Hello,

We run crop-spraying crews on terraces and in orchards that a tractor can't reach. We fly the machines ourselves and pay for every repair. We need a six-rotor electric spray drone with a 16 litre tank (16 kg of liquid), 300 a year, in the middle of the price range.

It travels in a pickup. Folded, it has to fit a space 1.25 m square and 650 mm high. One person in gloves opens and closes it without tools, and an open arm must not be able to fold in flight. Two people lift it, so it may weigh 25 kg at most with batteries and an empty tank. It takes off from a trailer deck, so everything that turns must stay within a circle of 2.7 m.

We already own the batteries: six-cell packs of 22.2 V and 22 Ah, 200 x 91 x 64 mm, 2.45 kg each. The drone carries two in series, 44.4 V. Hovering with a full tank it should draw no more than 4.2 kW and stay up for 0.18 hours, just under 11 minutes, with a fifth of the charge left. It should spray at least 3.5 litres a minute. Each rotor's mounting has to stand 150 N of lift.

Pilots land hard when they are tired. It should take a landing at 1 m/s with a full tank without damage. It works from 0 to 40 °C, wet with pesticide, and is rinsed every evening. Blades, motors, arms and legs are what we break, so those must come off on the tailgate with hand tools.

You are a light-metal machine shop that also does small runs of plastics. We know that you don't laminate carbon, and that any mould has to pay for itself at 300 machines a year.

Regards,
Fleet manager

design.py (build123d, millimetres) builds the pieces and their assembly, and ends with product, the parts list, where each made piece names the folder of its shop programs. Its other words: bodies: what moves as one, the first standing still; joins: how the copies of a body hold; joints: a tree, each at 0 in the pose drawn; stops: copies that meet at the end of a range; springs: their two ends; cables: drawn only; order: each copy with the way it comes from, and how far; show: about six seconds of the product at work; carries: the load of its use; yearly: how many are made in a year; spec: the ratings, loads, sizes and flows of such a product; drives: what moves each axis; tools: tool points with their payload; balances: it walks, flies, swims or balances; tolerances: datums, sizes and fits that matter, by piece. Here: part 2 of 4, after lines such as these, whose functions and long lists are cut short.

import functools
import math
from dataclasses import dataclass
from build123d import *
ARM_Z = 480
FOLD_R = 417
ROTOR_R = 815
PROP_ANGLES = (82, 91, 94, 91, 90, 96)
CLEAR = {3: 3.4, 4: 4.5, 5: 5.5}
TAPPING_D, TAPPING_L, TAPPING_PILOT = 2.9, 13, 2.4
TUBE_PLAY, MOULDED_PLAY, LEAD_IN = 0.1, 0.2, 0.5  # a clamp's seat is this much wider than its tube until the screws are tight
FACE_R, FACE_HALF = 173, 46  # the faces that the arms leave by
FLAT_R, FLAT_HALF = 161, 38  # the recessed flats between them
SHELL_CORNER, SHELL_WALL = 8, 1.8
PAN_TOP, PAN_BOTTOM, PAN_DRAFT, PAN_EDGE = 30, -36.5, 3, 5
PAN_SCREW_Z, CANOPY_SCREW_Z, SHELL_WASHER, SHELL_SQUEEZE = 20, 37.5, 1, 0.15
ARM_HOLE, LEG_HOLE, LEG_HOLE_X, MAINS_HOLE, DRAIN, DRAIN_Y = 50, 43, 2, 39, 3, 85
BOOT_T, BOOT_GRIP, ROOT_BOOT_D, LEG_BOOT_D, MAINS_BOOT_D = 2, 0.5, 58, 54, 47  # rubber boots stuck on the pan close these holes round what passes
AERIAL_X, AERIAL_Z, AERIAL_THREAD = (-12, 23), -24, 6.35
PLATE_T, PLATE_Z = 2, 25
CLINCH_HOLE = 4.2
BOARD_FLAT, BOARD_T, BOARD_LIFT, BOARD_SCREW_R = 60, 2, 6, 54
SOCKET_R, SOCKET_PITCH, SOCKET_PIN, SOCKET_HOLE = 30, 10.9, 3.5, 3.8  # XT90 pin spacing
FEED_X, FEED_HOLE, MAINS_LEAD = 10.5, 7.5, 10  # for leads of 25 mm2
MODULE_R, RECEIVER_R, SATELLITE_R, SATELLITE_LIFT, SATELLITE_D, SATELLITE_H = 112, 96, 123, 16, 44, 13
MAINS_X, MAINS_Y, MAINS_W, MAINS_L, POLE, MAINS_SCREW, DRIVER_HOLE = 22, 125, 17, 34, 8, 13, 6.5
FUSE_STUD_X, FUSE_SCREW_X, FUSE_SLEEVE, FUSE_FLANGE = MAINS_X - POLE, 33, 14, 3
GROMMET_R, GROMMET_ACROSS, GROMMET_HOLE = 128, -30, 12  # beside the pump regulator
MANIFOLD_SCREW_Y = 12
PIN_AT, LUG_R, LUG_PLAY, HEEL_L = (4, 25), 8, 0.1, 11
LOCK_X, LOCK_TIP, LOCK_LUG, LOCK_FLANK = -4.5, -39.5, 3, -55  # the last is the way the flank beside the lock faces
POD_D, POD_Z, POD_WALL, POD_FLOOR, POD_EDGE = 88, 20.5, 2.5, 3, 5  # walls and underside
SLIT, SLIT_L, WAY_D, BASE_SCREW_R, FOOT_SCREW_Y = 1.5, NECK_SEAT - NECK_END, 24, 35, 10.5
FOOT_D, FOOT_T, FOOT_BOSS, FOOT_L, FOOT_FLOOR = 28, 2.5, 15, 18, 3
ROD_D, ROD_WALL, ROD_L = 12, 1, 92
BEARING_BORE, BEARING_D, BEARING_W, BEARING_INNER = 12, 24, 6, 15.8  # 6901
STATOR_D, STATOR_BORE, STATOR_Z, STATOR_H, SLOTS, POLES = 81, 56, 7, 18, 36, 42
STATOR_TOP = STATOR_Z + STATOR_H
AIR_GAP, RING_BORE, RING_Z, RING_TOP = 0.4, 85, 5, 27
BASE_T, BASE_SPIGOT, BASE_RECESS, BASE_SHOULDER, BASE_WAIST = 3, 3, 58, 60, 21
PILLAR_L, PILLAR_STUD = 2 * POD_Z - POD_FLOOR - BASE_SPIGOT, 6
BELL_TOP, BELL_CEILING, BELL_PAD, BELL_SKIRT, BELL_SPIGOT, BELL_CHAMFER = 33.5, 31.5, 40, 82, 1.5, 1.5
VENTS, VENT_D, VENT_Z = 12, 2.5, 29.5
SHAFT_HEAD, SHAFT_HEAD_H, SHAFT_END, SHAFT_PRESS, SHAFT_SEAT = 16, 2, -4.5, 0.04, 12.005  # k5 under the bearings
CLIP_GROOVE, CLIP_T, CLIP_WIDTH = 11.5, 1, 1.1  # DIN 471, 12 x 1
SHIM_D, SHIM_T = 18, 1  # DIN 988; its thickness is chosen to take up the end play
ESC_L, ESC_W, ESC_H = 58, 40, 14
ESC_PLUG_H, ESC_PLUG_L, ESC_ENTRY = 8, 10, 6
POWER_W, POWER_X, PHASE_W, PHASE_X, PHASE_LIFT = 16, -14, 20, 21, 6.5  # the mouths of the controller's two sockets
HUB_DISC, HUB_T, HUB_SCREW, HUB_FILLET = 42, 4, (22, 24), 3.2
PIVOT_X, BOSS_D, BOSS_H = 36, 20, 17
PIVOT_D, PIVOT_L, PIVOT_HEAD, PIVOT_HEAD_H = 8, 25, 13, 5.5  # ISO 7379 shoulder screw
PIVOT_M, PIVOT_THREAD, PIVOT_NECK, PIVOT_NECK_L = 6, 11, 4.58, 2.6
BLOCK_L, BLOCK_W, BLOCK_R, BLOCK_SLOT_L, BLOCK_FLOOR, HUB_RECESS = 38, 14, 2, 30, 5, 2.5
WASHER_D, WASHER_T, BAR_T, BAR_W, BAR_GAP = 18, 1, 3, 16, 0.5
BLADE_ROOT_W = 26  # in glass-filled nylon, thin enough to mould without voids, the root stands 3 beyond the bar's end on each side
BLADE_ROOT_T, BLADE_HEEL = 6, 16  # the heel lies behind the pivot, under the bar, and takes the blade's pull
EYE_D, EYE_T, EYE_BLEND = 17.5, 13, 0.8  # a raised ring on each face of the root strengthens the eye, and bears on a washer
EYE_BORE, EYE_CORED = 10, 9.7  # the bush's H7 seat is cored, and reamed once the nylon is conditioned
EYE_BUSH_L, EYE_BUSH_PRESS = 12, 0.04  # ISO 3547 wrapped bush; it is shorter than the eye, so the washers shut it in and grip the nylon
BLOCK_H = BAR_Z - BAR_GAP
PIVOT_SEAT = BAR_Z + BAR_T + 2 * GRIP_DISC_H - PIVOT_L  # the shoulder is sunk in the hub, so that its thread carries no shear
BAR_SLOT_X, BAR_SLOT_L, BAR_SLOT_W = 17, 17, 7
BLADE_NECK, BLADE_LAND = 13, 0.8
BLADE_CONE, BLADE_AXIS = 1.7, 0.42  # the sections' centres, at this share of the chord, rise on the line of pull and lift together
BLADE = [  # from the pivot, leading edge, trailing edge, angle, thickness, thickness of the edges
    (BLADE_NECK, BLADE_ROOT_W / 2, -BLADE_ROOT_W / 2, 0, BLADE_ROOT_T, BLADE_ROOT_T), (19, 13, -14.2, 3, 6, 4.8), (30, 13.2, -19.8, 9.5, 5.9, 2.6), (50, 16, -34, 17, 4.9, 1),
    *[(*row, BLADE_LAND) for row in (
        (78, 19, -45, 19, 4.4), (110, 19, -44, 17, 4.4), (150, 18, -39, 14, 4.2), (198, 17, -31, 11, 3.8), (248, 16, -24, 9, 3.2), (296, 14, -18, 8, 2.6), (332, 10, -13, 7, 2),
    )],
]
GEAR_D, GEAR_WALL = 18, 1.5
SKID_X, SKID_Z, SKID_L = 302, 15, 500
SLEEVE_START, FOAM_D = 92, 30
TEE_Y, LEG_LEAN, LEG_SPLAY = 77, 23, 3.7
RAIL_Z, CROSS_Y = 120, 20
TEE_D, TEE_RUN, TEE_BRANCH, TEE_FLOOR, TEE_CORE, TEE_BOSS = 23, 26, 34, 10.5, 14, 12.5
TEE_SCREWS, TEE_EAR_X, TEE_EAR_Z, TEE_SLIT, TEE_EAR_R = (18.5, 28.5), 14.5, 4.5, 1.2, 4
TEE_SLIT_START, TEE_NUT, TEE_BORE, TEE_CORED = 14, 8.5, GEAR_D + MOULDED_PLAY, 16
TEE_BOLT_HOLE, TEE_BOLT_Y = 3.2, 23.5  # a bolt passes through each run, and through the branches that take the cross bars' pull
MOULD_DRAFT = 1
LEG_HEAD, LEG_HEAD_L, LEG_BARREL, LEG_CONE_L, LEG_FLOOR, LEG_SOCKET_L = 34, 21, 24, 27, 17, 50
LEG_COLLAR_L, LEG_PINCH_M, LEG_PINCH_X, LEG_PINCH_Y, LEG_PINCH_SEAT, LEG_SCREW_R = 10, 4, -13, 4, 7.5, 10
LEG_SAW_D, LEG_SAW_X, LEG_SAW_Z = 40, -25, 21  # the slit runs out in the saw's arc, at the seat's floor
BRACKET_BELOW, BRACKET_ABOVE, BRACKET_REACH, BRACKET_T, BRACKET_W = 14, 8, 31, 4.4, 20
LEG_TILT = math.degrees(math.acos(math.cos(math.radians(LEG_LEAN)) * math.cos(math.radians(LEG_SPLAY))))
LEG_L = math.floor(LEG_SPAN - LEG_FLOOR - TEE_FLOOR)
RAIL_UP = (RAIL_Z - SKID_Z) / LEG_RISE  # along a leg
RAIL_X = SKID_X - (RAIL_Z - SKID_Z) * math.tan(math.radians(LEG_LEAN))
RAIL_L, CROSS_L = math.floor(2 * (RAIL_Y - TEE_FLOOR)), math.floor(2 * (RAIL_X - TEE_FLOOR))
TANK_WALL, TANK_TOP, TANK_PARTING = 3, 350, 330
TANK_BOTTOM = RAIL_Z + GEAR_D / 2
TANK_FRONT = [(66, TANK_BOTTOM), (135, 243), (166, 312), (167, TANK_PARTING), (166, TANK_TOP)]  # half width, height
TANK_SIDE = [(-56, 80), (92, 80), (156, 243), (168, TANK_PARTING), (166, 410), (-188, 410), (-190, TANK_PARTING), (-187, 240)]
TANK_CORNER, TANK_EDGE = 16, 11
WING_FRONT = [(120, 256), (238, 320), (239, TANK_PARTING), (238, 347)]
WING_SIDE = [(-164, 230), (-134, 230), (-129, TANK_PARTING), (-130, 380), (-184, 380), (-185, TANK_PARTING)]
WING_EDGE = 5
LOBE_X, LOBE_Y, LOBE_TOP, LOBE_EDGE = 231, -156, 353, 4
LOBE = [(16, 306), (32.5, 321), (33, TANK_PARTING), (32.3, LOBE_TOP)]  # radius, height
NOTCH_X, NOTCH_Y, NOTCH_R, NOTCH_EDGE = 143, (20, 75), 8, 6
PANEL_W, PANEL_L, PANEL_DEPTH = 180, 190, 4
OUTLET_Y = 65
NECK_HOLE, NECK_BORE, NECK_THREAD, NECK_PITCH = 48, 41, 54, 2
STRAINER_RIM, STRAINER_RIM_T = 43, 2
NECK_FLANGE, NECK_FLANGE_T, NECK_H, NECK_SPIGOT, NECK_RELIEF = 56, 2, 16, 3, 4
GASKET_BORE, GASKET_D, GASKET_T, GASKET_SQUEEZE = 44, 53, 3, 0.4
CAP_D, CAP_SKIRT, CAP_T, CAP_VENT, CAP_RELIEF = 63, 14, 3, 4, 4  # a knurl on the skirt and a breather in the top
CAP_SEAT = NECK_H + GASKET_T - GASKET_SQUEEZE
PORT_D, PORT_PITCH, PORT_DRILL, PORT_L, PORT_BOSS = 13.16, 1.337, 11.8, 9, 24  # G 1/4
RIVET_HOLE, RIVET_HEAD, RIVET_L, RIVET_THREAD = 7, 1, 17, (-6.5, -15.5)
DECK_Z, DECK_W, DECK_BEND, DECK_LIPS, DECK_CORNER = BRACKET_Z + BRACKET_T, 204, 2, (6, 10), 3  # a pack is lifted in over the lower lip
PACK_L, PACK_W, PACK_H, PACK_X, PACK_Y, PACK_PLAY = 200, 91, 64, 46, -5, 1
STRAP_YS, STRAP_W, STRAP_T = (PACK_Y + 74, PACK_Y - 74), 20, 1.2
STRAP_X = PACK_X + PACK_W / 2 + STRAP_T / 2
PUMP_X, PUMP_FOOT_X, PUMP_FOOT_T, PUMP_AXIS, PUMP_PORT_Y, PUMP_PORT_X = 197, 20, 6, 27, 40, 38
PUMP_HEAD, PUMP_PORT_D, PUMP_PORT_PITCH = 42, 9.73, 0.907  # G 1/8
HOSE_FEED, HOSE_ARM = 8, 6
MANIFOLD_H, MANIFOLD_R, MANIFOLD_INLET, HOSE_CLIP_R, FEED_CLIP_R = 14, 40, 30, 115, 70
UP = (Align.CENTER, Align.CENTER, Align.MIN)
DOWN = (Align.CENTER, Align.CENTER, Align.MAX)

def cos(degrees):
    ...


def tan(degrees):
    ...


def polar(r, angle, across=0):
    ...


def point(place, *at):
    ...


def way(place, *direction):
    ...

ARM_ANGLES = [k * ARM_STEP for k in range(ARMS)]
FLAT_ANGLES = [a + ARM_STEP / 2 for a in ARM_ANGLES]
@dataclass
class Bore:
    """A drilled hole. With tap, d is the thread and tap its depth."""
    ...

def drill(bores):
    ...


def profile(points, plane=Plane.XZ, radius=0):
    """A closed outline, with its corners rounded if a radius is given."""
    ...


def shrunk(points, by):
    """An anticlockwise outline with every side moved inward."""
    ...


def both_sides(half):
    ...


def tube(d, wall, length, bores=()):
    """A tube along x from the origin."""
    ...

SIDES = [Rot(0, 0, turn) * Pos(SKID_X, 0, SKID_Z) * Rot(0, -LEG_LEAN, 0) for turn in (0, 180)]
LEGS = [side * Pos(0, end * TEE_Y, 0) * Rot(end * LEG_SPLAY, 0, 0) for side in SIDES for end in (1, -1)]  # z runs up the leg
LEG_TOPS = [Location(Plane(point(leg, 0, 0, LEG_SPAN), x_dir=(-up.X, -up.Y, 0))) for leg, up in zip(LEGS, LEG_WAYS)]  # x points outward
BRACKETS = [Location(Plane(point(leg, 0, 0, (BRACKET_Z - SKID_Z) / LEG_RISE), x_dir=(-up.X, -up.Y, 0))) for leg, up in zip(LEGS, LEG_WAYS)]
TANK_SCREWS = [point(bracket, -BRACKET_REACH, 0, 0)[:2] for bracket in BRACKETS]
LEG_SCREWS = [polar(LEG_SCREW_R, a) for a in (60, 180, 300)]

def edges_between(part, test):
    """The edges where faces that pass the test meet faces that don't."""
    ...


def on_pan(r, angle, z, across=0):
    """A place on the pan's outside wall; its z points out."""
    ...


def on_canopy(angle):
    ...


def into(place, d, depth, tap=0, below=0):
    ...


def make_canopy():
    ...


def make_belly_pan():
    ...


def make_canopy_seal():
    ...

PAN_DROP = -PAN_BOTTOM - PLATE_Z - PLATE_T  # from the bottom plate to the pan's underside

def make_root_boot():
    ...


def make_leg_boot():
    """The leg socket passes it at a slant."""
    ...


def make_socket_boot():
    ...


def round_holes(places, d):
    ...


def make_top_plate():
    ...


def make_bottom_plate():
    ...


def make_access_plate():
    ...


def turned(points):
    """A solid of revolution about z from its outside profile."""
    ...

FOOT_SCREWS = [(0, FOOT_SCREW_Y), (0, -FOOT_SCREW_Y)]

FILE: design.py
def make_stator():
    """Bought: laminations with a coil on each tooth."""
    with BuildPart() as stator:
        with BuildSketch():
            Circle(STATOR_D / 2)
            with PolarLocations(STATOR_D / 2, SLOTS, 180 / SLOTS):
                Rectangle(18, 1.2, mode=Mode.SUBTRACT)
            Circle(STATOR_BORE / 2, mode=Mode.SUBTRACT)
        extrude(amount=STATOR_H)
        with Locations((0, 0, STATOR_H / 2)), PolarLocations(STATOR_D / 2 - 5, SLOTS):
            Box(7, 4.2, STATOR_H + 5)
    return stator.part


def make_magnet_ring():
    """Bought: a steel ring lined with magnets."""
    with BuildPart() as ring:
        with BuildSketch(Plane.XY.offset(RING_Z)):
            Circle(POD_D / 2)
            Circle(RING_BORE / 2, mode=Mode.SUBTRACT)
        extrude(amount=RING_TOP - RING_Z)
        with Locations((0, 0, STATOR_Z)), PolarLocations(STATOR_D / 2 + AIR_GAP, POLES):
            Box(2, 5, STATOR_H, align=(Align.MIN, Align.CENTER, Align.MIN))
    return ring.part


BELL_FIT = RING_BORE / 2 - 0.02
BELL_LIP = RING_TOP - BELL_SPIGOT
BELL_OUTSIDE = [
    (BEARING_INNER / 2, STATOR_TOP), (BEARING_INNER / 2, BELL_LIP), (BELL_FIT - 0.3, BELL_LIP), (BELL_FIT, BELL_LIP + 0.3), (BELL_FIT, RING_TOP), (POD_D / 2, RING_TOP),
    (POD_D / 2, BELL_TOP - BELL_CHAMFER), (POD_D / 2 - BELL_CHAMFER, BELL_TOP),
]
HUB_SCREWS = [(x * HUB_SCREW[0] / 2, y * HUB_SCREW[1] / 2) for x in (1, -1) for y in (1, -1)]
VENT_BORES = [Bore((*polar(POD_D / 2, k * 360 / VENTS), VENT_Z), (*polar(-1, k * 360 / VENTS), 0), VENT_D, 5) for k in range(VENTS)]


def make_motor_bell():
    with BuildPart() as bell:
        turned(BELL_OUTSIDE)
        with BuildSketch(Plane.XY.offset(STATOR_TOP)):
            Circle(BELL_SKIRT / 2)
            Circle(BELL_PAD / 2, mode=Mode.SUBTRACT)
        extrude(amount=BELL_CEILING - STATOR_TOP, mode=Mode.SUBTRACT)
        drill([Bore((0, 0, BELL_TOP), (0, 0, -1), BEARING_BORE, 12), *[Bore((*at, BELL_TOP), (0, 0, -1), 3, 11, tap=10) for at in HUB_SCREWS], *VENT_BORES])
    return bell.part


SHAFT_R, SHAFT_PRESS_R = SHAFT_SEAT / 2, (BEARING_BORE + SHAFT_PRESS) / 2
SHAFT_PROFILE = [
    (SHAFT_R - 0.5, SHAFT_END), (SHAFT_R, SHAFT_END + 0.5), (SHAFT_R, STATOR_TOP + 0.5), (SHAFT_PRESS_R, STATOR_TOP + 1.5), (SHAFT_PRESS_R, BELL_TOP),
    (SHAFT_HEAD / 2 - 0.02, BELL_TOP), (SHAFT_HEAD / 2 - 0.02, BELL_TOP + SHAFT_HEAD_H - 0.4), (SHAFT_HEAD / 2 - 0.4, BELL_TOP + SHAFT_HEAD_H),
]


def make_motor_shaft():
    with BuildPart() as shaft:
        turned(SHAFT_PROFILE)
        with BuildSketch(Plane.XY.offset(-SHIM_T)):
            Circle(BEARING_BORE)
            Circle(CLIP_GROOVE / 2, mode=Mode.SUBTRACT)
        extrude(amount=-CLIP_WIDTH, mode=Mode.SUBTRACT)
    return shaft.part


def ring(bore, outside, height):
    with BuildPart() as part:
        Cylinder(outside / 2, height, align=UP)
        Cylinder(bore / 2, height, align=UP, mode=Mode.SUBTRACT)
    return part.part


def make_bearing_inner():
    return ring(BEARING_BORE, BEARING_INNER, BEARING_W)


def make_bearing_outer():
    r, edge = BEARING_INNER / 2 + 0.05, BASE_WAIST / 2 - 0.2
    with BuildPart() as outer:
        revolve(profile([(r, 0.3), (edge, 0.3), (edge, 0), (BEARING_D / 2, 0), (BEARING_D / 2, BEARING_W), (edge, BEARING_W), (edge, BEARING_W - 0.3), (r, BEARING_W - 0.3)]), axis=Axis.Z)
    return outer.part


def make_circlip():
    with BuildPart() as clip:
        with BuildSketch():
            with Locations((0, 0.4)):
                Circle(CLIP_GROOVE / 2 + 1.5)
            with Locations((0, -CLIP_GROOVE / 2 - 0.5)):
                RectangleRounded(10, 4.5, 1)
            Circle(CLIP_GROOVE / 2, mode=Mode.SUBTRACT)
            Rectangle(3.3, CLIP_GROOVE, align=(Align.CENTER, Align.MAX), mode=Mode.SUBTRACT)
            round_holes([(3.4, -7), (-3.4, -7)], 1.7)
        extrude(amount=CLIP_T)
    return clip.part


ESC_SOCKETS = [(POWER_W, POWER_X, 0), (PHASE_W, PHASE_X, PHASE_LIFT)]
POWER_MOUTH, PHASE_MOUTH = (Pos(x, 0, ESC_H + lift) * Rot(0, 0, 180) for _, x, lift in ESC_SOCKETS)  # x points out of a socket


def make_speed_controller():
    """Bought: a potted board on a heat spreader, with keyed sockets for the loom and for the phase leads."""
    with BuildPart() as esc:
        with BuildSketch():
            RectangleRounded(ESC_L, ESC_W, 4)
        extrude(amount=ESC_H)
        with Locations((10, -9, ESC_H), (10, 9, ESC_H)):
            Cylinder(5, 22, rotation=(0, 90, 0))
        for (width, x, lift), mouth in zip(ESC_SOCKETS, (POWER_MOUTH, PHASE_MOUTH)):
            with Locations((x, 0, ESC_H)):
                Box(ESC_ENTRY + 2, width, lift + ESC_PLUG_H, align=(Align.MIN, Align.CENTER, Align.MIN))
            extrude(mouth * plug_nose(0, width, ESC_PLUG_H, 0.1), amount=ESC_ENTRY, dir=(1, 0, 0), mode=Mode.SUBTRACT)
        drill([Bore((*at, 0), (0, 0, 1), 3, 7, tap=6) for at in FOOT_SCREWS])
    return esc.part


# ---------------------------------------------------------------- propeller

PIVOTS = [(PIVOT_X, 0), (-PIVOT_X, 0)]


def hub_outline(width, disc=0):
    with BuildSketch() as outline:
        Rectangle(2 * PIVOT_X, width)
        with Locations(*PIVOTS):
            Circle(BOSS_D / 2)
        if disc:
            Circle(disc / 2)
        fillet(outline.vertices().filter_by(lambda v: abs(abs(v.Y) - width / 2) < 0.01), HUB_FILLET)
    return outline.sketch


def make_prop_hub():
    with BuildPart() as hub:
        extrude(hub_outline(BLOCK_W, HUB_DISC), amount=HUB_T)
        extrude(hub_outline(BLOCK_W), amount=BOSS_H)
        with BuildSketch():
            RectangleRounded(BLOCK_L, BLOCK_W, BLOCK_R)
        extrude(amount=BLOCK_H)
        with BuildSketch(Plane.XY.offset(BLOCK_FLOOR)):
            SlotOverall(BLOCK_SLOT_L, BAR_SLOT_W)
        extrude(amount=BLOCK_H, mode=Mode.SUBTRACT)
        drill([
            Bore((0, 0, 0), (0, 0, 1), SHAFT_HEAD, HUB_RECESS),
            *[Bore((*at, BOSS_H), (0, 0, -1), PIVOT_D, BOSS_H - PIVOT_SEAT, lead_in=0.3) for at in PIVOTS],
            *[Bore((*at, BOSS_H), (0, 0, -1), PIVOT_M, BOSS_H + 1, tap=BOSS_H + 1) for at in PIVOTS],
            *[Bore((*at, HUB_T), (0, 0, -1), CLEAR[3], HUB_T + 1) for at in HUB_SCREWS],
        ])
    return hub.part


BAR_BORES = [Bore((*at, BAR_T), (0, 0, -1), PIVOT_D, BAR_T + 3, ream=True) for at in PIVOTS]


def make_hub_bar():
    with BuildPart() as bar:
        with BuildSketch():
            add(hub_outline(BAR_W))
            Circle(BAR_SLOT_W / 2, mode=Mode.SUBTRACT)
            with Locations((BAR_SLOT_X, 0), (-BAR_SLOT_X, 0)):
                SlotOverall(BAR_SLOT_L, BAR_SLOT_W, mode=Mode.SUBTRACT)
        extrude(amount=BAR_T)
        drill(BAR_BORES)
    return bar.part


AEROFOIL = [(0, 0), (0.04, 0.45), (0.14, 0.83), (0.32, 1), (0.55, 0.83), (0.8, 0.42), (1, 0)]  # share of the chord, share of the thickness


def blade_line(row, hand, side):
    """The upper (1), middle (0) or lower (-1) line of a section, from the leading to the trailing edge."""
    x, lead, trail, angle, thick, land = row
    camber, draft = 0.04 * (lead - trail) * min(angle / 7, 1), abs(side) * land / 2 * tan(MOULD_DRAFT)
    rise, axis = (x - BLADE_NECK) * tan(BLADE_CONE), lead + BLADE_AXIS * (trail - lead)
    points = []
    for share, full in AEROFOIL:
        y = lead - draft + share * (trail - lead + 2 * draft)
        half = land / 2 + full * (thick - land) / 2
        points.append(Vector(x, hand * y, rise + (y - axis) * tan(angle) + camber * (4 * share * (1 - share) - 0.8) + side * half))
    return Edge.make_spline(points, parameters=[share for share, _ in AEROFOIL])


def blade_section(row, hand):
    upper, middle, lower = (blade_line(row, hand, side) for side in (1, 0, -1))
    trailing, leading = ([Edge.make_line(a @ end, middle @ end), Edge.make_line(middle @ end, b @ end)] for end, a, b in ((1, upper, lower), (0, lower, upper)))
    return Face(Wire([upper, *trailing, lower, *leading]))


EYE_SEAT = Bore((0, 0, EYE_T / 2), (0, 0, -1), EYE_BORE, EYE_T + 5, ream=True, lead_in=LEAD_IN)


def blade(hand):
    """The root is solid, and its section runs into the aerofoil without a step."""
    with BuildPart() as part:
        with BuildSketch():
            with Locations((-BLADE_HEEL, 0)):
                Rectangle(BLADE_NECK + 2 * BLADE_HEEL, BLADE_ROOT_W, align=(Align.MIN, Align.CENTER))
            fillet(vertices().group_by(Axis.X)[0], BLADE_ROOT_W / 2 - 0.5)
        extrude(amount=BLADE_ROOT_T / 2, both=True, taper=MOULD_DRAFT)
        split(bisect_by=Plane.YZ.offset(BLADE_NECK), keep=Keep.BOTTOM)
        loft([blade_section(row, hand) for row in BLADE])
        with BuildSketch():
            Circle(EYE_D / 2)
        extrude(amount=EYE_T / 2, both=True, taper=MOULD_DRAFT)
        fillet([edge for face in faces().filter_by(Plane.XY) for foot in face.inner_wires() for edge in foot.edges()], EYE_BLEND)
        drill([EYE_SEAT])
    return part.part


def make_blade_ccw():
    return blade(1)


def make_blade_cw():
    return blade(-1)


def make_blade_bush():
    """Bought: its middle is at z = 0, and its butt joint, shut as fitted, is set toward the blade's tip."""
    r, end = (EYE_BORE + EYE_BUSH_PRESS) / 2, EYE_BUSH_L / 2
    with BuildPart() as bush:
        turned([(r - 0.2, -end), (r, 0.6 - end), (r, end - 0.6), (r - 0.2, end)])
        drill([Bore((0, 0, side * end), (0, 0, -side), PIVOT_D + EYE_BUSH_PRESS, EYE_BUSH_L, lead_in=0.2) for side in (1, -1)])
    return bush.part


# ---------------------------------------------------------------- landing gear

def bolt_holes(*places, d=TEE_BOLT_HOLE):
    return [Bore((x, 0, GEAR_D / 2), (0, 0, -1), d, GEAR_D + 2) for x in places]


LEG_BORES = bolt_holes(RAIL_UP - TEE_FLOOR)
SKID_BORES = bolt_holes(SKID_L / 2 + TEE_Y, SKID_L / 2 - TEE_Y)
RAIL_BORES = bolt_holes(RAIL_L / 2 + CROSS_Y, RAIL_L / 2 - CROSS_Y)
CROSS_BORES = [
    *bolt_holes(*[CROSS_L / 2 + end * (RAIL_X - TEE_BOLT_Y) for end in (1, -1)]),
    *bolt_holes(*[CROSS_L / 2 + PUMP_X + x for x in (PUMP_FOOT_X, -PUMP_FOOT_X)], d=CLEAR[3]),
]
FOAM_L = SKID_L / 2 - SLEEVE_START


def make_leg():
    return tube(GEAR_D, GEAR_WALL, LEG_L, LEG_BORES)


def make_skid():
    return tube(GEAR_D, GEAR_WALL, SKID_L, SKID_BORES)


def make_side_rail():
    return tube(GEAR_D, GEAR_WALL, RAIL_L, RAIL_BORES)


def make_cross_bar():
    return tube(GEAR_D, GEAR_WALL, CROSS_L, CROSS_BORES)


def make_skid_sleeve():
    return tube(FOAM_D, (FOAM_D - GEAR_D) / 2, FOAM_L)


def make_skid_plug():
    with BuildPart() as plug:
        turned([(GEAR_D / 2 - GEAR_WALL - 1, -12), (GEAR_D / 2 - GEAR_WALL + 0.2, -10), (GEAR_D / 2 - GEAR_WALL + 0.2, 0), (GEAR_D / 2 + 3, 0), (GEAR_D / 2 + 2, 2.5), (GEAR_D / 2 - 3, 4)])
    return plug.part


def pinch_ear(place, start, end, screws):
    """An ear on the -x side of a sleeve that runs along y, with holes for thread-forming screws."""
    reach, root = TEE_EAR_X + TEE_EAR_R, GEAR_D / 2 - 3
    with BuildPart() as ear:
        for z in (-TEE_EAR_Z, 0, TEE_EAR_Z):
            draft = abs(z) * tan(MOULD_DRAFT)
            with BuildSketch(Plane.XY.offset(z)):
                with Locations((-(reach + root) / 2, (start + end) / 2)):
                    RectangleRounded(reach - root - 2 * draft, end - start - 2 * draft, 2.5 - draft)
        loft(ruled=True)
        for y in screws:
            with Locations((-TEE_EAR_X, y, 0)):
                Cone(2.9, 3.2, TEE_NUT, align=DOWN)
            drill([Bore((-TEE_EAR_X, y, 0), (0, 0, 1), 3.1, TEE_EAR_Z + 1), Bore((-TEE_EAR_X, y, 0), (0, 0, -1), TAPPING_PILOT, TEE_NUT + 1)])
    return place * ear.part


def sleeve_core(place, start, mouth, end, slit_start):
    """What hollows a sleeve along y: the tube's seat with its lead-in, and the slit through the ear."""
    r = TEE_BORE / 2
    with BuildPart() as core:
        revolve(profile([(0, start), (r, start), (r, mouth - LEAD_IN), (r + LEAD_IN, mouth), (r + LEAD_IN, end), (0, end)], Plane.XY), axis=Axis.Y)
        with Locations((0, slit_start, 0)):
            Box(TEE_EAR_X + TEE_EAR_R + 1, end - slit_start, TEE_SLIT, align=(Align.MAX, Align.MIN, Align.CENTER))
    return place * core.part


RUN_BORES = [Bore((end * TEE_RUN / 2, 0, 0), (-end, 0, 0), TEE_BORE, depth, lead_in=LEAD_IN) for end, depth in ((1, TEE_RUN + 2), (-1, 2))]


def tee(skew, bolts, bored=True):
    """The run lies along x, the branch along y. A skew tee's run is cored square to its branch, and then bored."""
    branch = Rot(0, 0, skew)
    with BuildPart() as part:
        Cylinder(TEE_D / 2, TEE_RUN, rotation=(0, 90, 0))
        with Locations(branch):
            Cylinder(TEE_D / 2 - 0.25, TEE_BRANCH, rotation=(-90, 0, 0), align=UP)
        with Locations(*[Pos(0, y) * Rot(turn, 0, 0) for y in bolts for turn in (0, 180)]):
            Cone(4.5, 3.5, TEE_BOSS, align=UP)
        add(pinch_ear(branch, TEE_SLIT_START + 0.5, TEE_BRANCH - 0.5, TEE_SCREWS))
        if bored:
            drill(RUN_BORES)
        else:
            with Locations(branch):
                Cylinder(TEE_CORED / 2, 2 * TEE_RUN, rotation=(0, 90, 0), mode=Mode.SUBTRACT)
        add(sleeve_core(branch, TEE_FLOOR, TEE_BRANCH, TEE_BRANCH + 1, TEE_SLIT_START), mode=Mode.SUBTRACT)
        with Locations(branch):
            Cylinder(TEE_CORE / 2, TEE_BRANCH, rotation=(-90, 0, 0), align=UP, mode=Mode.SUBTRACT)
        drill([Bore((0, y, TEE_BOSS), (0, 0, -1), TEE_BOLT_HOLE, 2 * TEE_BOSS + 1) for y in bolts])
    return part.part


def make_skew_tee():
    return tee(LEG_SPLAY, [0])


def make_square_tee():
    return tee(0, [0, TEE_BOLT_Y])


BRACKET_LEAN = Rot(0, 0, LEG_TILT + 180)  # y runs down the leg
BRACKET_PINCH = (BRACKET_BELOW - BRACKET_ABOVE) / 2
BRACKET_BORES = [Bore((-BRACKET_REACH, BRACKET_T, 0), (0, -1, 0), CLEAR[5], BRACKET_T + 3)]


def make_tank_bracket(drilled=True):
    """Its x points outward and its y up."""
    with BuildPart() as bracket:
        with Locations(BRACKET_LEAN * Pos(0, -BRACKET_ABOVE, 0)):
            Cylinder(TEE_D / 2, BRACKET_ABOVE + BRACKET_BELOW, rotation=(-90, 0, 0), align=UP)
        with BuildSketch():
            Polygon((-BRACKET_REACH - BRACKET_W / 2, 0), (-4, 0), (-4, BRACKET_T), (-BRACKET_REACH - BRACKET_W / 2, BRACKET_T), align=None)
        extrude(amount=BRACKET_W / 2, both=True, taper=MOULD_DRAFT * 0.6)
        add(pinch_ear(BRACKET_LEAN, BRACKET_PINCH - 5, BRACKET_PINCH + 5, [BRACKET_PINCH]))
        add(sleeve_core(BRACKET_LEAN, -BRACKET_ABOVE - 5, BRACKET_BELOW, BRACKET_BELOW + 1, -BRACKET_ABOVE - 1), mode=Mode.SUBTRACT)
        drill(BRACKET_BORES if drilled else [])
    return bracket.part


LEG_FACE = Rot(0, LEG_TILT, 0)  # the face that lies against the bottom plate
LEG_PINCH_Z = LEG_COLLAR_L / 2 - LEG_SOCKET_L
LEG_PROFILE = [
    (LEG_HEAD / 2 - 0.5, -LEG_SOCKET_L), (LEG_HEAD / 2, 0.5 - LEG_SOCKET_L), (LEG_HEAD / 2, LEG_COLLAR_L - LEG_SOCKET_L), (LEG_BARREL / 2, LEG_COLLAR_L - LEG_SOCKET_L),
    (LEG_BARREL / 2, -LEG_CONE_L), (LEG_HEAD / 2, -LEG_HEAD_L), (LEG_HEAD / 2, LEG_HEAD / 4),
]
LEG_SOCKET_BORES = [into(LEG_FACE * Pos(*at), 4, 11, 8) for at in LEG_SCREWS]


def make_leg_socket():
    with BuildPart() as socket:
        turned(LEG_PROFILE)
        split(bisect_by=Plane(LEG_FACE), keep=Keep.BOTTOM)
        with BuildSketch(Plane.XZ):
            with Locations((LEG_SAW_X, -LEG_SOCKET_L)):
                SlotCenterToCenter(2 * LEG_SAW_Z, LEG_SAW_D, rotation=90)
        extrude(amount=SLIT / 2, both=True, mode=Mode.SUBTRACT)
        drill([
            Bore((0, 0, -LEG_SOCKET_L), (0, 0, 1), GEAR_D + TUBE_PLAY, LEG_SOCKET_L - LEG_FLOOR, lead_in=LEAD_IN),
            Bore((LEG_PINCH_X, LEG_PINCH_Y + 0.5, LEG_PINCH_Z), (0, 1, 0), LEG_PINCH_SEAT, LEG_HEAD / 2),
            Bore((LEG_PINCH_X, 0, LEG_PINCH_Z), (0, 1, 0), CLEAR[LEG_PINCH_M], LEG_HEAD / 2),
            Bore((LEG_PINCH_X, 0, LEG_PINCH_Z), (0, -1, 0), LEG_PINCH_M, LEG_HEAD / 2, tap=LEG_HEAD / 2),
            *LEG_SOCKET_BORES,
        ])
    return socket.part


# ---------------------------------------------------------------- tank


def hull(front, side, corner, edge, inset):
    """A front outline, trimmed at both ends by a side outline, with rounded edges."""
    with BuildPart() as part:
        extrude(profile(shrunk(both_sides(front), inset), Plane.XZ, corner - inset), amount=300, both=True)
        extrude(profile(shrunk(side, inset), Plane.YZ, 2 * corner - inset), amount=300, both=True, mode=Mode.INTERSECT)
        fillet(edges_between(part, lambda f: abs(f.normal_at().Y) > 0.01), edge - inset)
    return part.part


def filler_lobes(inset):
    with BuildPart() as lobes:
        for x in (LOBE_X, -LOBE_X):
            with BuildSketch(Plane.XZ.shift_origin((x, 0, 0)).offset(-LOBE_Y)):
                add(profile(shrunk(both_sides(LOBE), inset), Plane.XY, LOBE_EDGE - inset))
                split(bisect_by=Plane.YZ)
            revolve(axis=Axis((x, LOBE_Y, 0), (0, 0, 1)))
    return lobes.part


@functools.cache
def tank_body(inset=0):
    depth, width = 100, NOTCH_Y[1] - NOTCH_Y[0]
    with BuildPart() as tank:
        add(hull(TANK_FRONT, TANK_SIDE, TANK_CORNER, TANK_EDGE, inset))
        with BuildSketch(Plane.XY.offset(TANK_PARTING)):
            with GridLocations(2 * NOTCH_X + depth, sum(NOTCH_Y), 2, 2):  # the legs run through these
                RectangleRounded(depth + 2 * inset, width + 2 * inset, NOTCH_R + inset)
        extrude(amount=depth, both=True, taper=-MOULD_DRAFT, mode=Mode.SUBTRACT)
        fillet(tank.edges(Select.NEW), NOTCH_EDGE - inset)
        with BuildSketch(Plane.XY.offset(TANK_TOP - inset)):  # a sunk panel stiffens the top
            RectangleRounded(PANEL_W + 0.4 * inset, PANEL_L + 0.4 * inset, 35)
        extrude(amount=-PANEL_DEPTH, taper=60, mode=Mode.SUBTRACT)
        for bulge in (hull(WING_FRONT, WING_SIDE, WING_EDGE + 2, WING_EDGE, inset), filler_lobes(inset)):
            add(bulge)
            if inset:
                fillet(tank.edges(Select.NEW), inset)
    return tank.part


NECKS = [Pos(LOBE_X, LOBE_Y, LOBE_TOP), Pos(-LOBE_X, LOBE_Y, LOBE_TOP), Pos(0, OUTLET_Y, TANK_BOTTOM) * Rot(180, 0, 0)]

TANK_BORES = [*[into(neck, NECK_HOLE, 6) for neck in NECKS], *[Bore((*at, TANK_TOP), (0, 0, -1), RIVET_HOLE, 7) for at in TANK_SCREWS]]


def make_tank():
    with BuildPart() as tank:
        add(tank_body())
        add(tank_body(TANK_WALL), mode=Mode.SUBTRACT)
        drill(TANK_BORES)
    return tank.part


NECK_ROOT = NECK_THREAD / 2 - 1.5
NECK_OUTSIDE = [
    (NECK_HOLE / 2 - 0.1, -NECK_SPIGOT), (NECK_HOLE / 2 - 0.1, 0), (NECK_FLANGE / 2, 0), (NECK_FLANGE / 2, NECK_FLANGE_T), (NECK_ROOT, NECK_FLANGE_T), (NECK_ROOT, NECK_FLANGE_T + NECK_RELIEF),
    (NECK_THREAD / 2, NECK_FLANGE_T + NECK_RELIEF), (NECK_THREAD / 2, NECK_H - 1.3), (NECK_THREAD / 2 - 1.3, NECK_H),
]

NECK_INSIDE = [(STRAINER_RIM / 2 + 0.2, NECK_H), (STRAINER_RIM / 2 + 0.2, NECK_H - STRAINER_RIM_T), (NECK_BORE / 2, NECK_H - STRAINER_RIM_T), (NECK_BORE / 2, -NECK_SPIGOT)]


def make_tank_neck():
    with BuildPart() as neck:
        revolve(profile(NECK_OUTSIDE + NECK_INSIDE), axis=Axis.Z)
    return neck.part


CAP_MOUTH = [(CAP_D / 2 - 0.5, -CAP_SKIRT), (CAP_D / 2, 0.5 - CAP_SKIRT)]
CAP_RELIEF_D = NECK_THREAD + 0.6
FILLER_TOP = [(CAP_D / 2, CAP_T - 1.5), (CAP_D / 2 - 1.5, CAP_T)]
OUTLET_TOP = [*FILLER_TOP, (PORT_BOSS / 2, CAP_T), (PORT_BOSS / 2, PORT_L)]


def screw_cap(top, hole):
    """The gasket's seat is at z = 0."""
    r = NECK_THREAD / 2
    with BuildPart() as cap:
        turned(CAP_MOUTH + top)
        revolve(profile([(0, -CAP_SKIRT), (r, -CAP_SKIRT), (r, -CAP_RELIEF), (CAP_RELIEF_D / 2, -CAP_RELIEF), (CAP_RELIEF_D / 2, 0), (0, 0)]), axis=Axis.Z, mode=Mode.SUBTRACT)
        Cylinder(hole / 2, 3 * PORT_L, mode=Mode.SUBTRACT)
    return cap.part


def make_filler_cap():
    return screw_cap(FILLER_TOP, CAP_VENT)


def make_outlet_cap():
    return screw_cap(OUTLET_TOP, PORT_D)


def make_breather():
    """Bought: a duckbill valve that lets air into the tank and no liquid out; it is pulled into the cap until its barb springs out."""
    r = CAP_VENT / 2
    with BuildPart() as valve:
        turned([(0.6, -6), (r + 0.6, -0.6), (r + 0.6, 0), (r + 0.1, 0), (r + 0.1, CAP_T), (r + 1.5, CAP_T), (r + 1.5, CAP_T + 0.8)])
        drill([Bore((0, 0, CAP_T + 0.8), (0, 0, -1), 2, CAP_T + 3), Bore((0, 0, -6), (0, 0, 1), 0.5, 5)])
    return valve.part


def make_cap_gasket():
    return ring(GASKET_BORE, GASKET_D, GASKET_T)


def make_strainer():
    """Bought: a mesh basket whose rim lies on the step in the neck."""
    r, rim = NECK_BORE / 2 - 0.3, STRAINER_RIM / 2
    with BuildPart() as basket:
        revolve(profile([(0, -34), (r - 6, -34), (r - 1, -6), (r, -5), (r, 0), (rim, 0), (rim, STRAINER_RIM_T), (r - 2, STRAINER_RIM_T), (r - 2, -6), (r - 6.8, -33), (0, -33)]), axis=Axis.Z)
        with Locations((0, 0, -20)), PolarLocations(r - 3, 8):
            Box(10, 2, 20, mode=Mode.SUBTRACT)
    return basket.part


DECK_ENDS = [PACK_Y + end * ((PACK_L + PACK_PLAY) / 2 - DECK_BEND) for end in (-1, 1)]  # where the lips' bends begin


def deck_outline(front, rear):
    with BuildSketch() as deck:
        with Locations((0, (front + rear) / 2)):
            Rectangle(DECK_W, rear - front)
        with GridLocations(0, 2 * TANK_SCREWS[0][1], 1, 2):
            Rectangle(2 * TANK_SCREWS[0][0] + BRACKET_W, 22)
        fillet(deck.vertices().filter_by_position(Axis.Y, front + 1, rear - 1), 6)
        round_holes(TANK_SCREWS, CLEAR[5])
        with Locations(*[(x, y) for x in (STRAP_X, -STRAP_X) for y in STRAP_YS]):
            RectangleRounded(4, STRAP_W + 2, 1.5, mode=Mode.SUBTRACT)
        for side in (1, -1):
            with Locations((side * PACK_X, PACK_Y)), GridLocations(0, 24, 1, 7):
                SlotOverall(66, 12, rotation=side * 25, mode=Mode.SUBTRACT)
    return deck.sketch


def make_battery_plate():
    with BuildPart() as plate:
        extrude(deck_outline(*DECK_ENDS), amount=PLATE_T)
        for end, y, lip in zip((-1, 1), DECK_ENDS, DECK_LIPS):
            inner, outer, top = y + end * DECK_BEND, y + end * (DECK_BEND + PLATE_T), PLATE_T + lip
            with BuildSketch(Plane.YZ):
                with BuildLine():
                    TangentArc((y, 0), (outer, PLATE_T + DECK_BEND), tangent=(end, 0))
                    Polyline((outer, PLATE_T + DECK_BEND), (outer, top), (inner, top), (inner, PLATE_T + DECK_BEND))
                    TangentArc((inner, PLATE_T + DECK_BEND), (y, PLATE_T), tangent=(0, -1))
                    Line((y, PLATE_T), (y, 0))
                make_face()
            extrude(amount=DECK_W / 2, both=True)
            fillet(plate.edges(Select.LAST).filter_by(Axis.Y).group_by(Axis.Z)[-1], DECK_CORNER)
    return plate.part


def make_battery():
    with BuildPart() as pack:
        Box(PACK_W, PACK_L, PACK_H, align=UP)
        fillet(pack.edges(), 3)
    return pack.part


def make_battery_strap():
    with BuildPart() as strap:
        with BuildSketch(Plane.XZ):
            with Locations((0, (PACK_H - PLATE_T) / 2)):
                RectangleRounded(2 * STRAP_X + STRAP_T, PACK_H + PLATE_T + 2 * STRAP_T, 1 + STRAP_T)
                RectangleRounded(2 * STRAP_X - STRAP_T, PACK_H + PLATE_T, 1, mode=Mode.SUBTRACT)
        extrude(amount=STRAP_W / 2, both=True)
    return strap.part


# ---------------------------------------------------------------- bought spray parts

PUMP_FEET = [(x, y) for x in (PUMP_FOOT_X, -PUMP_FOOT_X) for y in (CROSS_Y, -CROSS_Y)]
PUMP_SHAFT = Pos(0, 0, PUMP_AXIS) * Rot(-90, 0, 0)  # z runs from the motor to the head
PUMP_PORTS = [Pos(side * PUMP_HEAD / 2, PUMP_PORT_Y, PUMP_AXIS) * Rot(0, side * 90, 0) for side in (-1, 1)]
UNION_AT, UNION_LUG = (6, PUMP_PORT_Y + 17.5, PUMP_AXIS + 4), 12


def make_pump():
    """Motor can, crankcase on a rubber base, and a valve head with two opposed G 1/8 ports."""
    with BuildPart() as pump:
        with Locations(PUMP_SHAFT):
            with Locations((0, 0, -85)):
                Cylinder(23, 58, align=UP)
            fillet(pump.edges().sort_by(Axis.Y)[0], 4)
            Box(32, 2 * PUMP_AXIS - 2, 56)
            with Locations((0, 0, PUMP_PORT_Y - 1)):
                Box(PUMP_HEAD, 44, 22)
        with BuildSketch():
            RectangleRounded(2 * PUMP_FOOT_X + 9, 2 * CROSS_Y + 10, 4)
            round_holes(PUMP_FEET, CLEAR[3])
        extrude(amount=PUMP_FOOT_T)
        drill([bore for port in PUMP_PORTS for bore in (into(port, PUMP_PORT_D, 7), into(port, 5, PUMP_HEAD / 2))])
        with Locations(PUMP_SHAFT):
            with Locations((0, 0, -76)):
                Cylinder(15.5, 44, align=UP, mode=Mode.SUBTRACT)
            with Locations((0, 0, -90)):
                Cylinder(2.53, 110, align=UP, mode=Mode.SUBTRACT)
            Cylinder(12, 13, mode=Mode.SUBTRACT)
        with Locations((0, 0, PUMP_AXIS)), Locations(Plane.XZ.offset(-PUMP_PORT_Y - 10)), GridLocations(34, 36, 2, 2):
            Cylinder(2.7, 4)
        drill([Bore((UNION_AT[0] - UNION_LUG, PUMP_PORT_Y + 10, UNION_AT[2]), (0, -1, 0), 3, 7, tap=6)])
    return pump.part


def make_pump_rotor():
    """Armature, shaft and the eccentric that works the diaphragm."""
    with BuildPart() as rotor:
        turned([(2.5, -84), (2.5, -75.9), (15, -75.9), (15, -32.1), (2.5, -32.1), (2.5, 19)])
        with Locations((2, 0, 0)):
            Cylinder(8, 12)
    return rotor.part


def make_hose_connector():
    """A straight push-in fitting for 8 mm hose."""
    length = PUMP_PORT_X - PUMP_HEAD / 2
    with BuildPart() as connector:
        turned([(PUMP_PORT_D / 2, -5), (PUMP_PORT_D / 2, 0), (6.3, 0), (6.3, length)])
        with BuildSketch():
            RegularPolygon(6.5, 6, major_radius=False)
        extrude(amount=7)
        drill([Bore((0, 0, length), (0, 0, -1), HOSE_FEED, length - 2), Bore((0, 0, -5), (0, 0, 1), 5, 9)])
    return connector.part


def make_hose_union():
    """A push-in elbow for 8 mm hose, from +y to +z, with a fixing lug."""
    with BuildPart() as union:
        Box(16, 15, 15)
        fillet(union.edges().filter_by(Axis.X), 5)
        Cylinder(7.4, 21, align=UP)
        Cylinder(7.3, 21, rotation=(-90, 0, 0), align=UP)
        with Locations((-8, -6, 0)):
            Box(17, 3, 8)
        drill([Bore((-UNION_LUG, -7.5, 0), (0, 1, 0), CLEAR[3], 4), Bore((0, 21, 0), (0, -1, 0), HOSE_FEED, 21), Bore((0, 0, 21), (0, 0, -1), HOSE_FEED - 0.2, 23)])
    return union.part


ELBOW_AXIS, ELBOW_REACH = 15.5, 23.5


def make_outlet_elbow():
    with BuildPart() as elbow:
        turned([(PORT_D / 2, -7), (PORT_D / 2, 0), (7.5, 0), (7.5, ELBOW_AXIS + 7.5)])
        with BuildSketch():
            RegularPolygon(8, 6, major_radius=False)
        extrude(amount=5.5)
        with Locations((0, 0, ELBOW_AXIS)):
            Cylinder(7.3, ELBOW_REACH, rotation=(0, 90, 0), align=UP)
        drill([Bore((0, 0, -7), (0, 0, 1), 5.6, ELBOW_AXIS + 9), Bore((ELBOW_REACH, 0, ELBOW_AXIS), (-1, 0, 0), HOSE_FEED, ELBOW_REACH)])
    return elbow.part


def make_hose_clip(hose):
    """Bought: its soft pad is pressed onto the pan's underside, and it holds a hose at the manifold's level."""
    with BuildPart() as clip:
        with Locations((0, 0, 0.3)):
            Box(16, 16, 2, align=DOWN)
        with BuildSketch(Plane.YZ):
            with Locations((0, -MANIFOLD_H / 2)):
                Circle(hose / 2 + 1.2)
                Rectangle(4, MANIFOLD_H / 2, align=(Align.CENTER, Align.MIN))
                Circle(hose / 2, mode=Mode.SUBTRACT)
                Rectangle(4, MANIFOLD_H, align=(Align.CENTER, Align.MAX), mode=Mode.SUBTRACT)
        extrude(amount=4, both=True)
    return clip.part


def make_manifold():
    """One 8 mm and six 6 mm push-in ports round a chamber; it hangs from z = 0."""
    ports = [(a, HOSE_ARM) for a in ARM_ANGLES] + [(MANIFOLD_INLET, HOSE_FEED)]
    with BuildPart() as manifold:
        Cylinder(MANIFOLD_R - 12, MANIFOLD_H, align=DOWN)
        for angle, d in ports:
            with Locations(Plane((0, 0, -MANIFOLD_H / 2), z_dir=(*polar(1, angle), 0)).offset(MANIFOLD_R)):
                Cylinder(d / 2 + 2.5, 14, align=DOWN)
        drill([Bore((*polar(MANIFOLD_R, a), -MANIFOLD_H / 2), (*polar(-1, a), 0), d, 14) for a, d in ports])
        drill([Bore((*polar(MANIFOLD_R, a), -MANIFOLD_H / 2), (*polar(-1, a), 0), 4, MANIFOLD_R - 6) for a, _ in ports])
        with Locations((0, 0, -MANIFOLD_H / 2)):
            Cylinder(8.5, 8, mode=Mode.SUBTRACT)
        drill([Bore((0, y, 0), (0, 0, -1), 3, 8, tap=7) for y in (MANIFOLD_SCREW_Y, -MANIFOLD_SCREW_Y)])
    return manifold.part


# ---------------------------------------------------------------- bought electrics


def case(length, width, height, ports=0):
    """A module's case, with a row of lead sockets along its +y side."""
    with BuildPart() as part:
        with BuildSketch():
            RectangleRounded(length, width, 3)
        extrude(amount=height)
        chamfer(part.edges().group_by(Axis.Z)[-1], 1)
        if ports:
            with Locations((0, width / 2, height / 2)), GridLocations(11, 0, ports, 1):
                Box(8, 6, 4.5, mode=Mode.SUBTRACT)
    return part.part


def make_flight_controller():
    return case(70, 48, 18, 5)


def make_power_module():
    return case(40, 28, 12, 2)


def make_receiver():
    return case(40, 26, 12, 2)


def make_pump_regulator():
    return case(34, 47, 24, 2)


def make_arm_fuse():
    return case(11, 8, 5)


def make_fuse_holder():
    """A bolt-down fuse under a snap-on cover; its two leads come up through sleeves in its floor."""
    with BuildPart() as holder:
        add(case(2 * FUSE_SCREW_X - 10, 22, 20))
        with BuildSketch():
            SlotCenterToCenter(2 * FUSE_SCREW_X, 9)
            round_holes([(FUSE_SCREW_X, 0), (-FUSE_SCREW_X, 0)], CLEAR[3])
        extrude(amount=FUSE_FLANGE)
        with Locations((FUSE_STUD_X, 0), (-FUSE_STUD_X, 0)):
            Cylinder(FUSE_SLEEVE / 2, PLATE_T + 2, align=DOWN)
            Cylinder(MAINS_LEAD / 2 + 0.2, 4 * PLATE_T + 2, mode=Mode.SUBTRACT)
    return holder.part


def make_satellite_unit():
    """A puck on a short stand, under the canopy."""
    with BuildPart() as puck:
        turned([(11, 0), (11, 2), (5, 2), (5, SATELLITE_LIFT), (SATELLITE_D / 2, SATELLITE_LIFT), (SATELLITE_D / 2, SATELLITE_LIFT + SATELLITE_H)])
        fillet(puck.edges().group_by(Axis.Z)[-1], 6)
    return puck.part


def make_aerial():
    with BuildPart() as aerial:
        turned([(AERIAL_THREAD / 2, -9), (AERIAL_THREAD / 2, 0), (5.5, 0), (5.5, 10), (4.5, 23), (3, 25)])
    return aerial.part


def make_aerial_nut():
    with BuildPart() as nut:
        with BuildSketch():
            RegularPolygon(4, 6, major_radius=False, rotation=30)
            Circle(AERIAL_THREAD / 2, mode=Mode.SUBTRACT)
        extrude(amount=2)
    return nut.part


XT_W, XT_H, XT_SOCKET, XT_PLUG, XT_ENTRY = 21, 10.5, 22, 14, 9


def make_arm_socket():
    """Its pins stand in the board, its mouth looks along +x."""
    with BuildPart() as socket:
        with BuildSketch(Plane.YZ.offset(-3)):
            with Locations((0, XT_H / 2)):
                RectangleRounded(XT_W, XT_H, 1.5)
        extrude(amount=XT_SOCKET + 3)
        extrude(plug_nose(XT_SOCKET, XT_W, XT_H, 0.1), amount=XT_ENTRY, dir=(-1, 0, 0), mode=Mode.SUBTRACT)
        with Locations((0, SOCKET_PITCH / 2, 0), (0, -SOCKET_PITCH / 2, 0)):
            Cylinder(SOCKET_PIN / 2, BOARD_T + 1.5, align=DOWN)
    return socket.part


def plug_nose(x, width, height, play):
    """Two corners are cut off, so that it goes in one way only."""
    w, low, high = width / 2 - 1.2 + play, 1.2 - play, height - 1.2 + play
    return profile([(-w, low), (w - 2.5, low), (w, low + 2.5), (w, high - 2.5), (w - 2.5, high), (-w, high)], Plane.YZ.offset(x))


def cable_plug(width, height, length, entry):
    """Its nose points to -x."""
    with BuildPart() as plug:
        with BuildSketch(Plane.YZ):
            with Locations((0, height / 2)):
                RectangleRounded(width, height, 1.5)
        extrude(amount=length)
        extrude(plug_nose(0, width, height, 0.11), amount=entry - 0.5, dir=(-1, 0, 0))
    return plug.part


def make_arm_plug():
    return cable_plug(XT_W, XT_H, XT_PLUG, XT_ENTRY)


def make_controller_plug():
    return cable_plug(POWER_W, ESC_PLUG_H, ESC_PLUG_L, ESC_ENTRY)


def make_phase_plug():
    return cable_plug(PHASE_W, ESC_PLUG_H, ESC_PLUG_L, ESC_ENTRY)


MAINS_DROP, MAINS_PLUG, MAINS_FLANGE = 16, 18, 5


def make_battery_socket():
    """Its flange lies under the bottom plate at z = 0, its mouth looks down; the key puts plus on the +x pole."""
    with BuildPart() as socket:
        with BuildSketch(Plane.XY.offset(-MAINS_DROP)):
            RectangleRounded(MAINS_L, MAINS_W, 2)
        extrude(amount=MAINS_DROP + PLATE_T + 3)
        with BuildSketch():
            SlotOverall(2 * MAINS_SCREW + 9, 12, rotation=90)
        extrude(amount=-MAINS_FLANGE)
        with BuildSketch(Plane.XY.offset(-MAINS_DROP)):
            Trapezoid(MAINS_L - 3, MAINS_W - 3, 78)
        extrude(amount=8, mode=Mode.SUBTRACT)
        drill([Bore((0, y, 0), (0, 0, -1), 3, MAINS_FLANGE, tap=MAINS_FLANGE) for y in (MAINS_SCREW, -MAINS_SCREW)])
    return socket.part


def make_battery_plug():
    with BuildPart() as plug:
        with BuildSketch():
            RectangleRounded(MAINS_L, MAINS_W, 2)
        extrude(amount=-MAINS_PLUG)
        with BuildSketch():
            Trapezoid(MAINS_L - 2.98, MAINS_W - 2.98, 78)
        extrude(amount=7.5)
    return plug.part


def make_grommet(hole, bore, panel, lip):
    """The panel's upper face is at z = 0."""
    r, inner = hole / 2, bore / 2
    with BuildPart() as grommet:
        revolve(profile([(inner, lip), (r + lip, lip), (r + lip, 0), (r, 0), (r, -panel), (r + lip, -panel), (r + lip, -panel - lip), (inner, -panel - lip)]), axis=Axis.Z)
    return grommet.part


PUMP_LEAD, PUMP_LEAD_X = 2, (1.5, -1.5)


def make_pan_grommet():
    """Its skin is pierced for the pump's two leads."""
    with BuildPart() as grommet:
        add(make_grommet(GROMMET_HOLE, 8, SHELL_WALL, 2))
        with BuildSketch(Plane.XY.offset(-SHELL_WALL - 2)):
            Circle(GROMMET_HOLE / 2)
            round_holes([(x, 0) for x in PUMP_LEAD_X], PUMP_LEAD)
        extrude(amount=0.8)
    return grommet.part


# ---------------------------------------------------------------- fasteners


def hex_socket(z, flats, depth):
    extrude(profile([polar(flats / 2 / cos(30), a) for a in range(0, 360, 60)], Plane.XY.offset(z)), amount=depth, dir=(0, 0, -1), mode=Mode.SUBTRACT)


def make_cap_screw(d, length):
    head, key = {3: (5.5, 2.5), 4: (7, 3)}[d]
    with BuildPart() as screw:
        turned([(0.38 * d, -length), (d / 2, 0.12 * d - length), (d / 2, 0), (head / 2, 0), (head / 2, 0.9 * d), (0.45 * head, d)])
        hex_socket(d, key, 0.55 * d)
    return screw.part


def make_button_screw(d, length):
    head, key = {3: (5.7, 2), 4: (7.6, 2.5), 5: (9.5, 3)}[d]
    with BuildPart() as screw:
        turned([(0.38 * d, -length), (d / 2, 0.12 * d - length), (d / 2, 0), (head / 2, 0), (head / 2, 0.08 * d), (0.45 * head, 0.25 * d), (0.22 * head, 0.55 * d)])
        hex_socket(0.55 * d, key, 0.35 * d)
    return screw.part


def make_tapping_screw():
    with BuildPart() as screw:
        turned([(0.3, -TAPPING_L), (TAPPING_D / 2, 2.3 - TAPPING_L), (TAPPING_D / 2, 0), (2.75, 0), (2.75, 1.4), (1.8, 2.4)])
        with Locations((0, 0, 2.4)), PolarLocations(0, 2, 0, 180):
            Box(2.8, 0.7, 2.6, mode=Mode.SUBTRACT)
    return screw.part


def make_blade_pivot():
    """The shoulder stands on z = 0."""
    r, thread, neck, top = PIVOT_D / 2 - 0.015, PIVOT_M / 2, PIVOT_NECK / 2, PIVOT_L + PIVOT_HEAD_H
    with BuildPart() as screw:
        turned([
            (thread - 0.6, -PIVOT_THREAD), (thread, 0.6 - PIVOT_THREAD), (thread, -PIVOT_NECK_L), (neck, -PIVOT_NECK_L), (neck, 0), (r, 0), (r, PIVOT_L),
            (PIVOT_HEAD / 2, PIVOT_L), (PIVOT_HEAD / 2, top - 0.5), (PIVOT_HEAD / 2 - 0.5, top),
        ])
        hex_socket(top, 4, 3.3)
    return screw.part


def make_lock_nut(d):
    flats, height = {3: (5.5, 4), 4: (7, 5), 8: (13, 9.2)}[d]
    with BuildPart() as nut:
        with BuildSketch():
            RegularPolygon(flats / 2, 6, major_radius=False)
        extrude(amount=0.8 * d)
        Cone(flats / 2 - 0.1, 0.4 * flats, height, align=UP)
        Cylinder(d / 2, height, align=UP, mode=Mode.SUBTRACT)
    return nut.part


def make_clinch_nut():
    with BuildPart() as nut:
        turned([(CLINCH_HOLE / 2, -0.9), (CLINCH_HOLE / 2, 0), (3.15, 0), (3.15, 1.5)])
        Cylinder(1.5, 4, mode=Mode.SUBTRACT)
    return nut.part


def make_standoff():
    with BuildPart() as standoff:
        with BuildSketch():
            RegularPolygon(2.75, 6, major_radius=False)
        extrude(amount=2 * PLATE_Z)
        drill([Bore((0, 0, 0), (0, 0, 1), 3, 8), Bore((0, 0, 2 * PLATE_Z), (0, 0, -1), 3, 8)])
    return standoff.part


def make_motor_pillar():
    """Its stud goes into the motor base at z = 0, and its foot stands on the pod's floor."""
    with BuildPart() as pillar:
        with BuildSketch():
            RegularPolygon(3.5, 6, major_radius=False)
        extrude(amount=-PILLAR_L)
        Cylinder(2, PILLAR_STUD, align=UP)
        drill([Bore((0, 0, -PILLAR_L), (0, 0, 1), 4, 9)])
    return pillar.part


def make_rivet_nut():
    """Its closed end keeps the liquid from the screw."""
    start, end = RIVET_THREAD
    with BuildPart() as nut:
        revolve(profile([(0, -RIVET_L), (3.45, -RIVET_L), (3.45, 0), (5, 0), (5, RIVET_HEAD), (2.8, RIVET_HEAD), (2.8, start), (2.5, start), (2.5, end), (0, end)]), axis=Axis.Z)
    return nut.part


# ---------------------------------------------------------------- where everything sits

FLIP = Rot(180, 0, 0)
BODY = Pos(0, 0, ARM_Z)
UPPER, LOWER = BODY * Pos(0, 0, PLATE_Z + PLATE_T), BODY * Pos(0, 0, -PLATE_Z - PLATE_T)  # the plates' outer faces
FLOOR = BODY * Pos(0, 0, -PLATE_Z)
BOARD_Z = BOARD_LIFT - PLATE_Z + BOARD_T  # its upper face
ARM_FRAMES = [BODY * Rot(0, 0, a) for a in ARM_ANGLES]
HINGES = [arm * Pos(FOLD_R, 0, 0) for arm in ARM_FRAMES]
PINS = [hinge * Pos(*PIN_AT, 0) for hinge in HINGES]
LOCKS = [hinge * Pos(LOCK_X, LOCK_TIP, 0) * Rot(90, 0, 0) for hinge in HINGES]  # z is the way the knob is pulled
PODS = [arm * Pos(ROTOR_R, 0, 0) for arm in ARM_FRAMES]
CONTROLLERS = [pod * Pos(0, 0, POD_FLOOR - POD_Z) for pod in PODS]
MOTORS = [pod * Pos(0, 0, POD_Z) for pod in PODS]
ROTORS = [motor * Rot(0, 0, a) for motor, a in zip(MOTORS, PROP_ANGLES)]
HUBS = [rotor * Pos(0, 0, BELL_TOP) for rotor in ROTORS]
BLADE_PIVOTS = [[hub * Rot(0, 0, turn) * Pos(PIVOT_X, 0, 0) for turn in (0, 180)] for hub in HUBS]
NOZZLE_Z = -POD_Z - FOOT_FLOOR - ROD_L
BEARING_Z = (0, STATOR_TOP - BEARING_W)
LEG_ENDS = (1, -1, 1, -1)
SKID_TEES = [Location(Plane(point(side, 0, end * TEE_Y, 0), x_dir=way(side, 0, end, 0), z_dir=way(side, end, 0, 0))) for side in SIDES for end in (1, -1)]
RAIL_TEES = [Location(Plane(point(leg, 0, 0, RAIL_UP), x_dir=way(leg, 0, 0, -1), z_dir=way(leg, -end, 0, 0))) for leg, end in zip(LEGS, LEG_ENDS)]
RAILS = [Rot(0, 0, turn) * Pos(RAIL_X, 0, RAIL_Z) * Rot(0, 0, 90) for turn in (0, 180)]
CROSS_TEES = [rail * Pos(y, 0, 0) for rail in RAILS for y in (CROSS_Y, -CROSS_Y)]
BRANCHES = [t * Rot(0, 0, LEG_SPLAY) for t in SKID_TEES + RAIL_TEES] + CROSS_TEES
BRACKET_FRAMES = [bracket * Rot(90, 0, 0) for bracket in BRACKETS]
LEG_SOCKETS = [top * LEG_FACE.inverse() for top in LEG_TOPS]
PUMP = Pos(PUMP_X, 0, TANK_BOTTOM)
UNION = PUMP * Pos(*UNION_AT)
ELBOW = NECKS[2] * Pos(0, 0, CAP_SEAT + PORT_L)
MANIFOLD = BODY * Pos(0, 0, PAN_BOTTOM)
FEED_CLIP = MANIFOLD * Rot(0, 0, MANIFOLD_INLET) * Pos(FEED_CLIP_R, 0, 0)
PACK_Z = DECK_Z + PLATE_T
GEAR_BOLTS = SKID_TEES + RAIL_TEES + CROSS_TEES + [t * Pos(0, TEE_BOLT_Y) for t in CROSS_TEES]
GEAR_SCREWS = [
    *[branch * Pos(-TEE_EAR_X, y, TEE_EAR_Z) for branch in BRANCHES for y in TEE_SCREWS],
    *[bracket * BRACKET_LEAN * Pos(-TEE_EAR_X, BRACKET_PINCH, TEE_EAR_Z) for bracket in BRACKET_FRAMES],
]
SHELL_SCREWS = [*[BODY * on_pan(FLAT_R, a, PAN_SCREW_Z) for a in FLAT_ANGLES], *[BODY * on_canopy(a) for a in FLAT_ANGLES]]
ALONG_Y, FROM_X = Rot(0, 0, 90), Rot(0, 90, 0)


def copies(make, places):
    piece = make()
    return [place * piece for place in places]


def at_each(frames, *places):
    return [frame * place for frame in frames for place in places or [Pos()]]


def spots(points, z=0, turn=Rot()):
    return [Pos(*at, z) * turn for at in points]


def on_top_plate(angle, r=MODULE_R):
    """A module's place between two arms; its y looks at the middle."""
    return UPPER * Rot(0, 0, angle + 90) * Pos(0, -r)


def button(d, length):
    return functools.partial(make_button_screw, d, length)


def cap_head(d, length):
    return functools.partial(make_cap_screw, d, length)


if __name__ == "__main__":
    assembly = Compound(children=[
        BODY * make_canopy(),  # Canopy-1
        BODY * make_belly_pan(),  # Belly pan-1
        BODY * Pos(0, 0, PAN_TOP) * make_canopy_seal(),  # Canopy seal-1
        *copies(make_root_boot, [BODY * on_pan(FACE_R, a, 0) * Pos(0, 0, -SHELL_WALL - BOOT_T) for a in ARM_ANGLES]),  # Root boot
        *copies(make_leg_boot, at_each(LEG_TOPS, Pos(LEG_HOLE_X, 0, -PAN_DROP - BOOT_T))),  # Leg boot
        BODY * Pos(0, MAINS_Y, PAN_BOTTOM - BOOT_T) * make_socket_boot(),  # Socket boot-1
        BODY * Pos(0, 0, PLATE_Z) * make_top_plate(),  # Top plate-1
        LOWER * make_bottom_plate(),  # Bottom plate-1
        UPPER * make_access_plate(),  # Access plate-1
